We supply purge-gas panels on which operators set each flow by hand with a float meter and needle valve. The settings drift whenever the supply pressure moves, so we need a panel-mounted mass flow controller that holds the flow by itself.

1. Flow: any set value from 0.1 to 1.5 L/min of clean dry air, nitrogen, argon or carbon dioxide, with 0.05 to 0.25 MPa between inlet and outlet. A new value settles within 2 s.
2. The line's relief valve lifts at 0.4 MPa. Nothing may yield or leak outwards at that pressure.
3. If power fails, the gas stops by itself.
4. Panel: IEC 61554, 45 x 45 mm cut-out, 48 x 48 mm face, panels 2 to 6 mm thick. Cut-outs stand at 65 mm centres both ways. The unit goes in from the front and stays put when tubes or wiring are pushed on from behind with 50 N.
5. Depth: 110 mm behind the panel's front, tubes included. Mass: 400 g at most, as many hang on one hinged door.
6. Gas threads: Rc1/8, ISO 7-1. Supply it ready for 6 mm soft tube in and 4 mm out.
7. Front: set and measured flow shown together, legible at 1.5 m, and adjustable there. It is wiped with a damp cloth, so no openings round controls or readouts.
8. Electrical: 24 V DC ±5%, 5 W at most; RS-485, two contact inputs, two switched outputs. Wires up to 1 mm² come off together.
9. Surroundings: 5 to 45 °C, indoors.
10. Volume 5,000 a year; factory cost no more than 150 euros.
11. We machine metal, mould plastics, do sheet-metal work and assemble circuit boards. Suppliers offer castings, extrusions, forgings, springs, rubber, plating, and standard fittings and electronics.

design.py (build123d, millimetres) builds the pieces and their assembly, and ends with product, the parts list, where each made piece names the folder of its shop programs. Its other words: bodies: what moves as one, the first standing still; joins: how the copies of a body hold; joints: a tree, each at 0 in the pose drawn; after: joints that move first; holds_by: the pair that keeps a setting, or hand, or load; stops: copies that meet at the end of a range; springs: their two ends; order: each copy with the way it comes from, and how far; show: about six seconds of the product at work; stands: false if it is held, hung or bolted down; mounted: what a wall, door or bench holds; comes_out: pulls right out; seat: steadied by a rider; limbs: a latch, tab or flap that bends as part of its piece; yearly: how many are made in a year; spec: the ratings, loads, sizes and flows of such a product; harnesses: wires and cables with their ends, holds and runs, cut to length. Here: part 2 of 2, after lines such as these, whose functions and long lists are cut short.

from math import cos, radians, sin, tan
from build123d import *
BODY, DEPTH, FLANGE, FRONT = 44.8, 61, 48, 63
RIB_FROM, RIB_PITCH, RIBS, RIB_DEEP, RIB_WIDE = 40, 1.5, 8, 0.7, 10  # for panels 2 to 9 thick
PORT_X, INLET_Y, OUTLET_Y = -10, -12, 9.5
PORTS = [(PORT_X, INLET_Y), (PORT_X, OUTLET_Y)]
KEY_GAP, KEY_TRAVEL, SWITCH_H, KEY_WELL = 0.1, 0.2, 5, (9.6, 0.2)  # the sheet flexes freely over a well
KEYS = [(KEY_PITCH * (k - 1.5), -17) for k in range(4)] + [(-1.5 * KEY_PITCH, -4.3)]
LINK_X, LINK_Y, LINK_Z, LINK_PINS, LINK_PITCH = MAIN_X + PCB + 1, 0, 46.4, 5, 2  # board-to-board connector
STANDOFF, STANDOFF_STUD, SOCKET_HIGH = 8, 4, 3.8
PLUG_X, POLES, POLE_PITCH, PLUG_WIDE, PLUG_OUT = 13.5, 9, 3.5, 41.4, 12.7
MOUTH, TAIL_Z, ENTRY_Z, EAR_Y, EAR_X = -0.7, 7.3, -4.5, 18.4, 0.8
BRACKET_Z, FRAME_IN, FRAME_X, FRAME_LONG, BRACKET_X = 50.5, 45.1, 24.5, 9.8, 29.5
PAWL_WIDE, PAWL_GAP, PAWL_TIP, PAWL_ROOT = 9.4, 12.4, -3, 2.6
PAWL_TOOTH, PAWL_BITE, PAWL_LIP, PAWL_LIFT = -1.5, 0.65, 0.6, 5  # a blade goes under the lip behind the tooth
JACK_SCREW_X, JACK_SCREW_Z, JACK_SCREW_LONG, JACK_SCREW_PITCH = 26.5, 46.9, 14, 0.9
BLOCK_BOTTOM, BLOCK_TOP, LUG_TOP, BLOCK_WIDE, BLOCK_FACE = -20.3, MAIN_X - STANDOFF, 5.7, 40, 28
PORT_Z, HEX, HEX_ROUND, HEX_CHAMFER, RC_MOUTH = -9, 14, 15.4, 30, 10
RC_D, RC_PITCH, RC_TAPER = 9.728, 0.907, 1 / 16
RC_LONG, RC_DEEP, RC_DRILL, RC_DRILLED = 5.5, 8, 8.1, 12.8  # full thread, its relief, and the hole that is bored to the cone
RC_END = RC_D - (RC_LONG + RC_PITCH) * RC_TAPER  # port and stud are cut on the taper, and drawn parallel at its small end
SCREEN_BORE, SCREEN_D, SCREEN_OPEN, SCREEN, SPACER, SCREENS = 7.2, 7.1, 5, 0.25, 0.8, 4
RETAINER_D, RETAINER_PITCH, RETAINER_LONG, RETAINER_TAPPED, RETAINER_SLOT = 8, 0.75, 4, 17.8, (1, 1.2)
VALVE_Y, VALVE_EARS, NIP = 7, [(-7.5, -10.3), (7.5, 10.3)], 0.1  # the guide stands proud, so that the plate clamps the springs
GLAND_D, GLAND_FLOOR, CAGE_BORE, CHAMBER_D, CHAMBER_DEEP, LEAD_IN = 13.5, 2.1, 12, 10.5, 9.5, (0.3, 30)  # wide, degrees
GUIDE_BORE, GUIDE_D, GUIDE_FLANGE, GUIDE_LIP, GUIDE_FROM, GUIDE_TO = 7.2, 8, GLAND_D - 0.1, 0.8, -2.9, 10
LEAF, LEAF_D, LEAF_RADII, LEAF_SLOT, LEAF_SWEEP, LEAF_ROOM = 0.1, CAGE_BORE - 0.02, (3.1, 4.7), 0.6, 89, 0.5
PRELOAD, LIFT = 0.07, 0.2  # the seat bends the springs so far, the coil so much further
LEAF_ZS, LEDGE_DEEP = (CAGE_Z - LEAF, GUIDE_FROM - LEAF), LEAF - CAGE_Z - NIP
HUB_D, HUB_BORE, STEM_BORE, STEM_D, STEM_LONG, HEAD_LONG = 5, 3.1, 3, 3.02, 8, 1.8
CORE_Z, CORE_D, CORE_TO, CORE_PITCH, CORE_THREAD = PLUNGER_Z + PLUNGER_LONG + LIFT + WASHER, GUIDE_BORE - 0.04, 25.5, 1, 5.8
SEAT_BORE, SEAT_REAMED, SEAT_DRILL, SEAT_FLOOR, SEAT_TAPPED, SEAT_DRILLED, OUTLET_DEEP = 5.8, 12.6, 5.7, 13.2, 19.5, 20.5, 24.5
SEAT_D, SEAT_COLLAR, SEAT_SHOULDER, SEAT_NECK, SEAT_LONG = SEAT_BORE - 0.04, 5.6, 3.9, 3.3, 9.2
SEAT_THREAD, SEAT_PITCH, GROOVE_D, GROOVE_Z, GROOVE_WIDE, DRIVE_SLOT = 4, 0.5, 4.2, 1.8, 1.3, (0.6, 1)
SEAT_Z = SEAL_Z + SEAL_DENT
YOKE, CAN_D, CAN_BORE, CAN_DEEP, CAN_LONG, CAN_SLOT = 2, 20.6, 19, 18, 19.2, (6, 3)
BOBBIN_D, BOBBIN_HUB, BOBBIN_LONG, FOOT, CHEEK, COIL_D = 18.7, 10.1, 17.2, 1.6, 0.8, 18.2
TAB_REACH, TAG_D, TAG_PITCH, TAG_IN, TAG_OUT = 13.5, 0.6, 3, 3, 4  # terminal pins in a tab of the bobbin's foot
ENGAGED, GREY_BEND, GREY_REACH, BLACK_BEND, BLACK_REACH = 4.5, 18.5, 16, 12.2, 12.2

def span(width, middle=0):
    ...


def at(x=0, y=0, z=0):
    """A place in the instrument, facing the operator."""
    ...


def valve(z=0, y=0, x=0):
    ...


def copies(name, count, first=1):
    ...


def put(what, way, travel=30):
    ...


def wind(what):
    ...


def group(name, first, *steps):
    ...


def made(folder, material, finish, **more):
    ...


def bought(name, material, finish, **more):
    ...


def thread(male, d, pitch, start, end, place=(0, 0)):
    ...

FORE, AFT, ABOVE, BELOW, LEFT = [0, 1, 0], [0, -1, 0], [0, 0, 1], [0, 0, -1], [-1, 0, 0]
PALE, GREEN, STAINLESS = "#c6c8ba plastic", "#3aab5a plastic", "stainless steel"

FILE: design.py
PLUG = "pluggable terminal block, 9 poles, pitch 3.5, screw flanges, 8 A"
SWITCH = "tactile switch 4.5 x 4.5 x 5 SMD, 1 N, 12 V 50 mA"
PIN_SOCKET, PIN_HEADER = "pin socket 1 x 5, pitch 2, right angle, 1 A", "pin header 1 x 5, pitch 2, SMD, 1 A"
ELBOW_IN, ELBOW_OUT = "push-in elbow 90 degrees, R1/8, tube 6", "push-in elbow 45 degrees, R1/8, tube 4"
DISPLAY_PV, DISPLAY_SP = "4-digit 7-segment display 11.8 mm SMD, green, 2 V 10 mA", "4-digit 7-segment display 9.5 mm SMD, orange, 2 V 10 mA"
STUD_THREAD = [thread(True, RC_END, RC_PITCH, 2, -ENGAGED)]
PAWLS = {"upper pawl": 1, "lower pawl": -1}
TAGS = [valve(YOKE + FOOT / 2, -TAB_REACH - TAG_OUT, x).position for x in span(TAG_PITCH)]
SEAT_RANGE = [round(360 * travel / SEAT_PITCH) for travel in (SEAT_SHOULDER - SEAT_Z - NIP - SEAT_FLOOR, LIFT)]

product = {
    "name": "Panel-mount mass flow controller",
    "yearly": 5000,
    "pieces": {
        "Case": made("case", "PC-ABS V0", PALE),
        "Bezel": made("bezel", "PC-ABS V0", "#55595b plastic"),
        "Face sheet": made("face_sheet", "PET", "clear", flexible=True),
        "Label": made("label", "PET", "white plastic"),
        "Bracket": made("bracket", "acetal (POM)", "white plastic"),
        "Flow block": made("flow_block", "brass CW617N", "nickel", threads=[
            *[thread(False, RC_END, RC_PITCH, PORT_Z, PORT_Z + RC_LONG, port) for port in PORTS],
            thread(False, RETAINER_D, RETAINER_PITCH, PORT_Z + RC_DRILLED, PORT_Z + RETAINER_TAPPED, PORTS[0]),
            thread(False, SEAT_THREAD, SEAT_PITCH, BLOCK_FACE - SEAT_FLOOR, BLOCK_FACE - SEAT_TAPPED, (PORT_X, VALVE_Y))]),
        "Screen retainer": made("screen_retainer", "stainless steel 303", STAINLESS, threads=[
            thread(True, RETAINER_D, RETAINER_PITCH, 0, -RETAINER_LONG)]),
        "Screen spacer": made("screen_spacer", "stainless steel 304", STAINLESS),
        "Sensor plate": made("sensor_plate", "steel DC01", "zinc steel"),
        "Guide tube": made("guide", "stainless steel 316L", STAINLESS),
        # Core and plunger are of annealed solenoid-quality bar
        "Core": made("core", "stainless steel 430", STAINLESS, threads=[thread(True, GUIDE_D, CORE_PITCH, CORE_TO, CORE_TO - CORE_THREAD)]),
        "Plunger": made("plunger", "stainless steel 430", STAINLESS),
        "Poppet": made("poppet", "stainless steel 303", STAINLESS),
        "Valve seal": made("seal", "rubber FKM", "black rubber"),
        "Flat spring": made("flat_spring", "stainless spring steel 301", STAINLESS, flexible=True),
        "Hub spacer": made("hub_spacer", "stainless steel 303", STAINLESS),
        "Rim spacer": made("rim_spacer", "stainless steel 303", STAINLESS),
        "Valve seat": made("seat", "stainless steel 303", STAINLESS, threads=[
            thread(True, SEAT_THREAD, SEAT_PITCH, -SEAT_SHOULDER - GROOVE_WIDE, -SEAT_LONG)]),
        "Yoke plate": made("yoke_plate", "steel DC01", "zinc steel"),
        "Yoke can": made("yoke_can", "free-cutting steel 11SMnPb30", "zinc steel"),
        "Bobbin": made("bobbin", "PBT-GF30 V0", "black plastic"),
        "Coil": made("coil", "copper winding", "copper"),
        "Main board": made("main_board", "FR4", "green plastic"),
        "Display board": made("display_board", "FR4", "green plastic"),
        "Bracket screw": bought("thread-forming pan screw for plastics 2.5 x 14, cross recess, blunt end", "steel", "nickel",
                                threads=[thread(True, 2.5, -JACK_SCREW_PITCH, 0, -JACK_SCREW_LONG)]),
        "Rear screw": bought("countersunk cross-recess screw M3 x 6, ISO 7046", "steel", "nickel", threads=[thread(True, 3, 0.5, -1.5, -6)]),
        "Cap screw": {"bought": "ISO4762 M2.5x6"},
        "Board screw": {"bought": "ISO7045 M2.5x6"},
        "Coil nut": {"bought": "ISO4035 M8x1"},  # the thin nut in fine pitch, ISO 8675
        "Gap washer": bought("PTFE shim washer 3.2 x 7 x 0.3", "PTFE", "white plastic"),
        "Coil pin": bought("knurled terminal pin 0.6 x 7, tinned", "brass", "nickel"),
        "Sealing ball": bought("BALL 3", "stainless steel 316", STAINLESS),
        "Guide O-ring": bought("ORING 12x1", "rubber FKM", "black rubber"),
        "Sensor O-ring": bought("ORING 4.5x1.5", "rubber FKM", "black rubber"),
        "Seat O-ring": bought("ORING 4x1", "rubber FKM", "black rubber"),
        "Coil O-ring": bought("ORING 8x1", "rubber FKM", "black rubber"),  # holds the bobbin down
        "Screen": bought("woven wire mesh disc 7.1, 100 mesh", "stainless steel 316", STAINLESS),
        "Flow sensor": bought("thermal flow sensor cell on a glass-sealed 6-pin header, 5 V 20 mW", "stainless steel 316", STAINLESS, grams=3),
        "Board spacer": bought("hexagon standoff M2.5 x 8, male-female, 4 across flats", "brass", "nickel", threads=[
            thread(True, 2.5, 0.45, 0, -STANDOFF_STUD), thread(False, 2.5, 0.45, STANDOFF, STANDOFF - 6)]),
        "Sensor socket": bought("TO-5 socket, 6 gold-plated contacts, board mount", "PBT", "black plastic"),
        "Terminal header": bought("terminal header, 9 poles, pitch 3.5, right angle, threaded flanges, 8 A", "PA6", GREEN, grams=3.5, threads=[
            {"male": False, "d": 2, "pitch": 0.4, "from": [x, MOUTH, EAR_X], "to": [x, MOUTH + 5, EAR_X]} for x in (-EAR_Y, EAR_Y)]),
        "Set-up jack": bought("2.5 mm three-pole jack socket, board mount", "PA6", "black plastic"),
        "Link socket": bought(PIN_SOCKET, "PA6", "black plastic"),
        "Link contact": bought(PIN_SOCKET, "phosphor bronze", "brass"),
        "Link header": bought(PIN_HEADER, "PA6", "black plastic"),
        "Link pin": bought(PIN_HEADER, "brass", "brass"),
        "Upper LED display": bought(DISPLAY_PV, "epoxy", "#d8e6c8 plastic"),
        "Upper reflector": bought(DISPLAY_PV, "PC", "#45484a plastic"),
        "Lower LED display": bought(DISPLAY_SP, "epoxy", "#e6d2b4 plastic"),
        "Lower reflector": bought(DISPLAY_SP, "PC", "#45484a plastic"),
        "Key switch": bought(SWITCH, "PA6", "grey plastic"),
        "Key stem": bought(SWITCH, "PA6", "black plastic"),
        "Terminal plug": bought(PLUG, "PA6", GREEN),
        "Terminal cage": bought(PLUG, "brass", "nickel", threads=[{"male": False, "d": 2, "pitch": 0.4, "from": [0, -2, 0], "to": [0, -0.6, 0]}]),
        "Terminal screw": bought(PLUG, "steel", "zinc steel", threads=[thread(True, 2, 0.4, -4, -5.6)]),
        "Flange screw": bought("slotted cheese-head screw M2 x 6, small head", "steel", "zinc steel", threads=[thread(True, 2, 0.4, 0, -6)]),
        "Marker strip": bought("adhesive terminal marker strip, pitch 3.5", "PET", "white plastic"),
        **{f"{end} thread tape": bought("thread seal tape", "PTFE", "white plastic") for end in ("Inlet", "Outlet")},
        "Inlet stud": bought(ELBOW_IN, "brass", "brass", threads=STUD_THREAD),
        "Inlet elbow": bought(ELBOW_IN, "PBT", "#b4b4b0 plastic"),
        "Inlet release ring": bought(ELBOW_IN, "acetal (POM)", "#b0b2a8 plastic"),
        "Outlet stud": bought(ELBOW_OUT, "brass", "nickel", threads=STUD_THREAD),
        "Outlet elbow": bought(ELBOW_OUT, "PBT", "black plastic"),
        "Outlet collar": bought(ELBOW_OUT, "brass", "nickel"),
        "Outlet release ring": bought(ELBOW_OUT, "acetal (POM)", "#1c7fd6 plastic"),
    },
    "bodies": {
        "frame": ["Case-1"],  # with the elbows, which swivel, and the terminal plug, which unscrews and pulls out
        "plunger": ["Plunger-1", "Poppet-1", "Hub spacer-1", "Valve seal-1"],
        "seat": ["Valve seat-1", "Seat O-ring-1"],
        "bracket": ["Bracket-1"],
        **{f"screw {k}": [f"Bracket screw-{k}"] for k in (1, 2)},
        **{f"key {k}": [f"Key stem-{k}"] for k in range(1, 6)},
    },
    "joins": [
        ["Sealing ball-1", "Flow block-1", "press"],
        ["Poppet-1", "Plunger-1", "press"],
        *[[c, "Bobbin-1", "press"] for c in copies("Coil pin", 2)],
        ["Core-1", "Guide tube-1", "weld"],  # butted on its shoulder and laser-welded all round
        ["Coil nut-1", "Core-1", "glue"],  # screwed to 0.5 N m with a light thread lock
        ["Valve seal-1", "Poppet-1", "glue"],
        ["Coil-1", "Bobbin-1", "glue"],  # wound on, its ends soldered to the pins, varnished and taped
        ["Bezel-1", "Case-1", "snap"],
        ["Display board-1", "Bezel-1", "snap"],
        ["Face sheet-1", "Bezel-1", "glue"],
        ["Label-1", "Case-1", "glue"],
        ["Marker strip-1", "Terminal plug-1", "glue"],
        *[[f"{end} thread tape-1", f"{end} stud-1", "tie"] for end in ("Inlet", "Outlet")],  # it runs on into the thread
        *[[c, "Main board-1", "solder"] for c in ("Terminal header-1", "Set-up jack-1", "Sensor socket-1", *copies("Link contact", LINK_PINS))],
        *[[c, "Display board-1", "solder"]
          for c in ("Upper LED display-1", "Lower LED display-1", *copies("Link pin", LINK_PINS), *copies("Key switch", 5))],
    ],
    "joints": [
        {"name": "valve", "type": "slide", "on": "frame", "moves": "plunger", "at": valve().position, "axis": FORE, "range": [0, LIFT]},
        {"name": "preload", "type": "screw", "on": "frame", "moves": "seat", "at": valve(SEAT_Z).position, "axis": FORE,
         "pitch": SEAT_PITCH, "range": SEAT_RANGE, "after": {"valve": LIFT},
         "holds_by": ["Seat O-ring-1", "Flow block-1"]},  # set under gas to the opening current, before its thread lock cures
        {"name": "clamp", "type": "slide", "on": "frame", "moves": "bracket", "at": at(z=BRACKET_Z).position, "axis": FORE,
         "range": [-BRACKET_Z, DEPTH - BRACKET_Z - FRAME_LONG], "comes_out": True, "after": {p: PAWL_LIFT for p in PAWLS},
         "holds_by": ["Bracket-1", "Case-1"]},  # it clicks forward rib by rib; the pawls are lifted only to draw it back
        *[{"name": f"screw {k}", "type": "screw", "on": name, "moves": f"screw {k}", "at": at(s * JACK_SCREW_X, 0, BRACKET_Z).position,
           "axis": FORE, "pitch": JACK_SCREW_PITCH, "range": [0, 1260]}  # they can also be screwed right out
          for k, (name, s) in enumerate(PAWLS.items(), 1)],
        *[{"name": f"key {k}", "type": "slide", "on": "frame", "moves": f"key {k}", "at": at(x, y, FRONT).position,
           "axis": AFT, "range": [0, KEY_TRAVEL]} for k, (x, y) in enumerate(KEYS, 1)],  # the emboss flexes with it
    ],
    # The bracket's four arms also give, by 0.5 against the panel
    "limbs": [{"name": name, "of": "Bracket-1", "at": at(s * FLANGE / 2, 0, BRACKET_Z + FRAME_LONG).position,
               "box": [[s * 25.6 - 4, -RIB_WIDE / 2, PAWL_TIP - 0.1], [s * 25.6 + 4, RIB_WIDE / 2, FRAME_LONG + 0.1]],
               "axis": [-s, 0, 0], "range": [0, PAWL_LIFT]} for name, s in PAWLS.items()],
    "stops": [
        {"joint": "valve", "at": 0, "between": ["Valve seal-1", "Valve seat-1"]},
        {"joint": "valve", "at": LIFT, "between": ["Plunger-1", "Gap washer-1"]},
        {"joint": "preload", "at": SEAT_RANGE[0], "between": ["Valve seat-1", "Flow block-1"]},
        {"joint": "clamp", "at": DEPTH - BRACKET_Z - FRAME_LONG, "between": ["Bracket-1", "Case-1"]},
    ],
    "springs": [{"copy": f"Flat spring-{k}", "from": ["frame", valve(z + LEAF, CHAMBER_D / 2 + 0.3).position],
                 "to": ["plunger", valve(z, HUB_D / 2 - 0.3).position]} for k, z in enumerate(LEAF_ZS, 1)],
    "harnesses": [{
        "name": "Coil leads", "after": "@coil",
        "ends": {**{f"tag{k}": {"on": f"Coil pin-{k}", "by": "solder", "at": place, "out": LEFT} for k, place in enumerate(TAGS, 1)},
                 "board": {"board": "Main board-1", "ref": "J3", "after": "Board screw-1"}},
        "runs": [["board", 28, "tag1"], ["board", 26, "tag2"]],
        "wires": [["+24V", "tag1.1", "board.1", "AWG28 red PTFE", 0.055], ["COIL", "tag2.1", "board.2", "AWG28 black PTFE", 0.055]],
    }],
    "order": [
        {"put": ["Flow block-1"]},
        put("Sealing ball-1", LEFT),
        *[put(c, AFT) for k in range(SCREENS, 0, -1) for c in (f"Screen-{k}", f"Screen spacer-{k}")],
        put("Screen retainer-1", AFT), put(copies("Board spacer", 3), ABOVE),
        put("Sensor O-ring-1", ABOVE), put("Flow sensor-1", ABOVE), put("Sensor plate-1", ABOVE), put(copies("Cap screw", 2), ABOVE),
        group("seat", "Valve seat-1", put("Seat O-ring-1", FORE)),
        group("armature", "Poppet-1", *[put(c, FORE) for c in ("Flat spring-1", "Hub spacer-1", "Rim spacer-1", "Flat spring-2", "Plunger-1")],
              put("Valve seal-1", AFT)),
        group("guide", "Guide tube-1", put("Core-1", FORE), put("Gap washer-1", AFT), put("Guide O-ring-1", AFT)),
        put("@seat", FORE), put("@armature", FORE), put("@guide", FORE), put("Yoke plate-1", FORE), put(copies("Cap screw", 2, 3), FORE, 35),
        group("coil", "Bobbin-1", put(copies("Coil pin", 2), LEFT), wind("Coil-1")),
        put("@coil", FORE), put("Coil O-ring-1", FORE), put("Yoke can-1", FORE), put("Coil nut-1", FORE),
        group("main board", "Main board-1", put("Terminal header-1", ABOVE), put(["Set-up jack-1", "Sensor socket-1"], BELOW),
              put(["Link socket-1", *copies("Link contact", LINK_PINS)], ABOVE)),
        put("@main board", ABOVE), put(copies("Board screw", 3), ABOVE),
        put("Case-1", AFT, 80), put(copies("Rear screw", 4), AFT),
        group("display", "Display board-1", put(["Link header-1", *copies("Link pin", LINK_PINS)], AFT),
              put(["Upper LED display-1", "Upper reflector-1"], FORE), put(["Lower LED display-1", "Lower reflector-1"], FORE),
              *[put([f"Key switch-{k}", f"Key stem-{k}"], FORE) for k in range(1, 6)]),
        group("front", "Bezel-1", put("@display", AFT), put("Face sheet-1", FORE)),
        put("@front", FORE), put("Label-1", ABOVE),
        group("bracket", "Bracket-1", put(copies("Bracket screw", 2), AFT)),
        put("@bracket", AFT, 80),
        put(["Terminal plug-1", *copies("Terminal cage", POLES), *copies("Terminal screw", POLES)], AFT),
        put(copies("Flange screw", 2), AFT), put("Marker strip-1", AFT),
        group("inlet", ["Inlet stud-1", "Inlet elbow-1", "Inlet release ring-1"], wind("Inlet thread tape-1")),
        group("outlet", ["Outlet stud-1", "Outlet elbow-1", "Outlet collar-1", "Outlet release ring-1"], wind("Outlet thread tape-1")),
        put("@inlet", AFT), put("@outlet", AFT, 40),
    ],
    "show": [
        {"light": True, "seconds": 0.5},
        {"move": {"key 3": KEY_TRAVEL}, "seconds": 0.3}, {"move": {"key 3": 0}, "seconds": 0.3},
        {"move": {"valve": LIFT}, "seconds": 1},
        {"move": {p: PAWL_LIFT for p in PAWLS}, "seconds": 0.4}, {"move": {"clamp": -4 * RIB_PITCH}, "seconds": 1},
        {"move": {p: 0 for p in PAWLS}, "seconds": 0.4}, {"move": {"screw 1": 1080, "screw 2": 1080}, "seconds": 1.5},
        {"move": {"valve": 0}, "seconds": 0.6},
    ],
    "stands": False,
    "mounted": ["Case-1"],
    "spec": {
        "size": [FLANGE, None, 2 * BRACKET_X], "grams": 300, "volts": 24, "watts": 3.3, "range_c": [0, 50],
        "bar": 5,  # proof pressure; it controls with 0.5 to 3 across the valve
        "meets": ["air", "N2", "Ar", "CO2"],
        "wetted": ["Flow block-1", "Guide tube-1", "Core-1", "Plunger-1", "Poppet-1", "Valve seal-1", "Gap washer-1", "Valve seat-1",
                   *copies("Flat spring", 2), "Hub spacer-1", "Rim spacer-1", "Flow sensor-1", "Sealing ball-1", "Screen retainer-1",
                   *copies("Screen", SCREENS), *copies("Screen spacer", SCREENS), "Guide O-ring-1", "Sensor O-ring-1", "Seat O-ring-1",
                   *[f"{end} {part}-1" for end in ("Inlet", "Outlet") for part in ("stud", "elbow", "thread tape")]],
        "mates": [*[["Flow block-1", "Rc1/8", at(x, y, PORT_Z).position, AFT] for x, y in PORTS],
                  ["Case-1", "meter 48", at(z=DEPTH).position, AFT]],
        "loads": [{"in": "Flow block-1", "bar": 5}, {"in": "Guide tube-1", "bar": 5}],
        "flows": [{"of": "nitrogen", "bar": 5, "in": at(PORT_X, INLET_Y, -3).position, "out": at(PORT_X, OUTLET_Y, -3).position,
                   "open": {"valve": LIFT}, "shut": {"valve": 0}, "bore": 0.5}],
    },
}
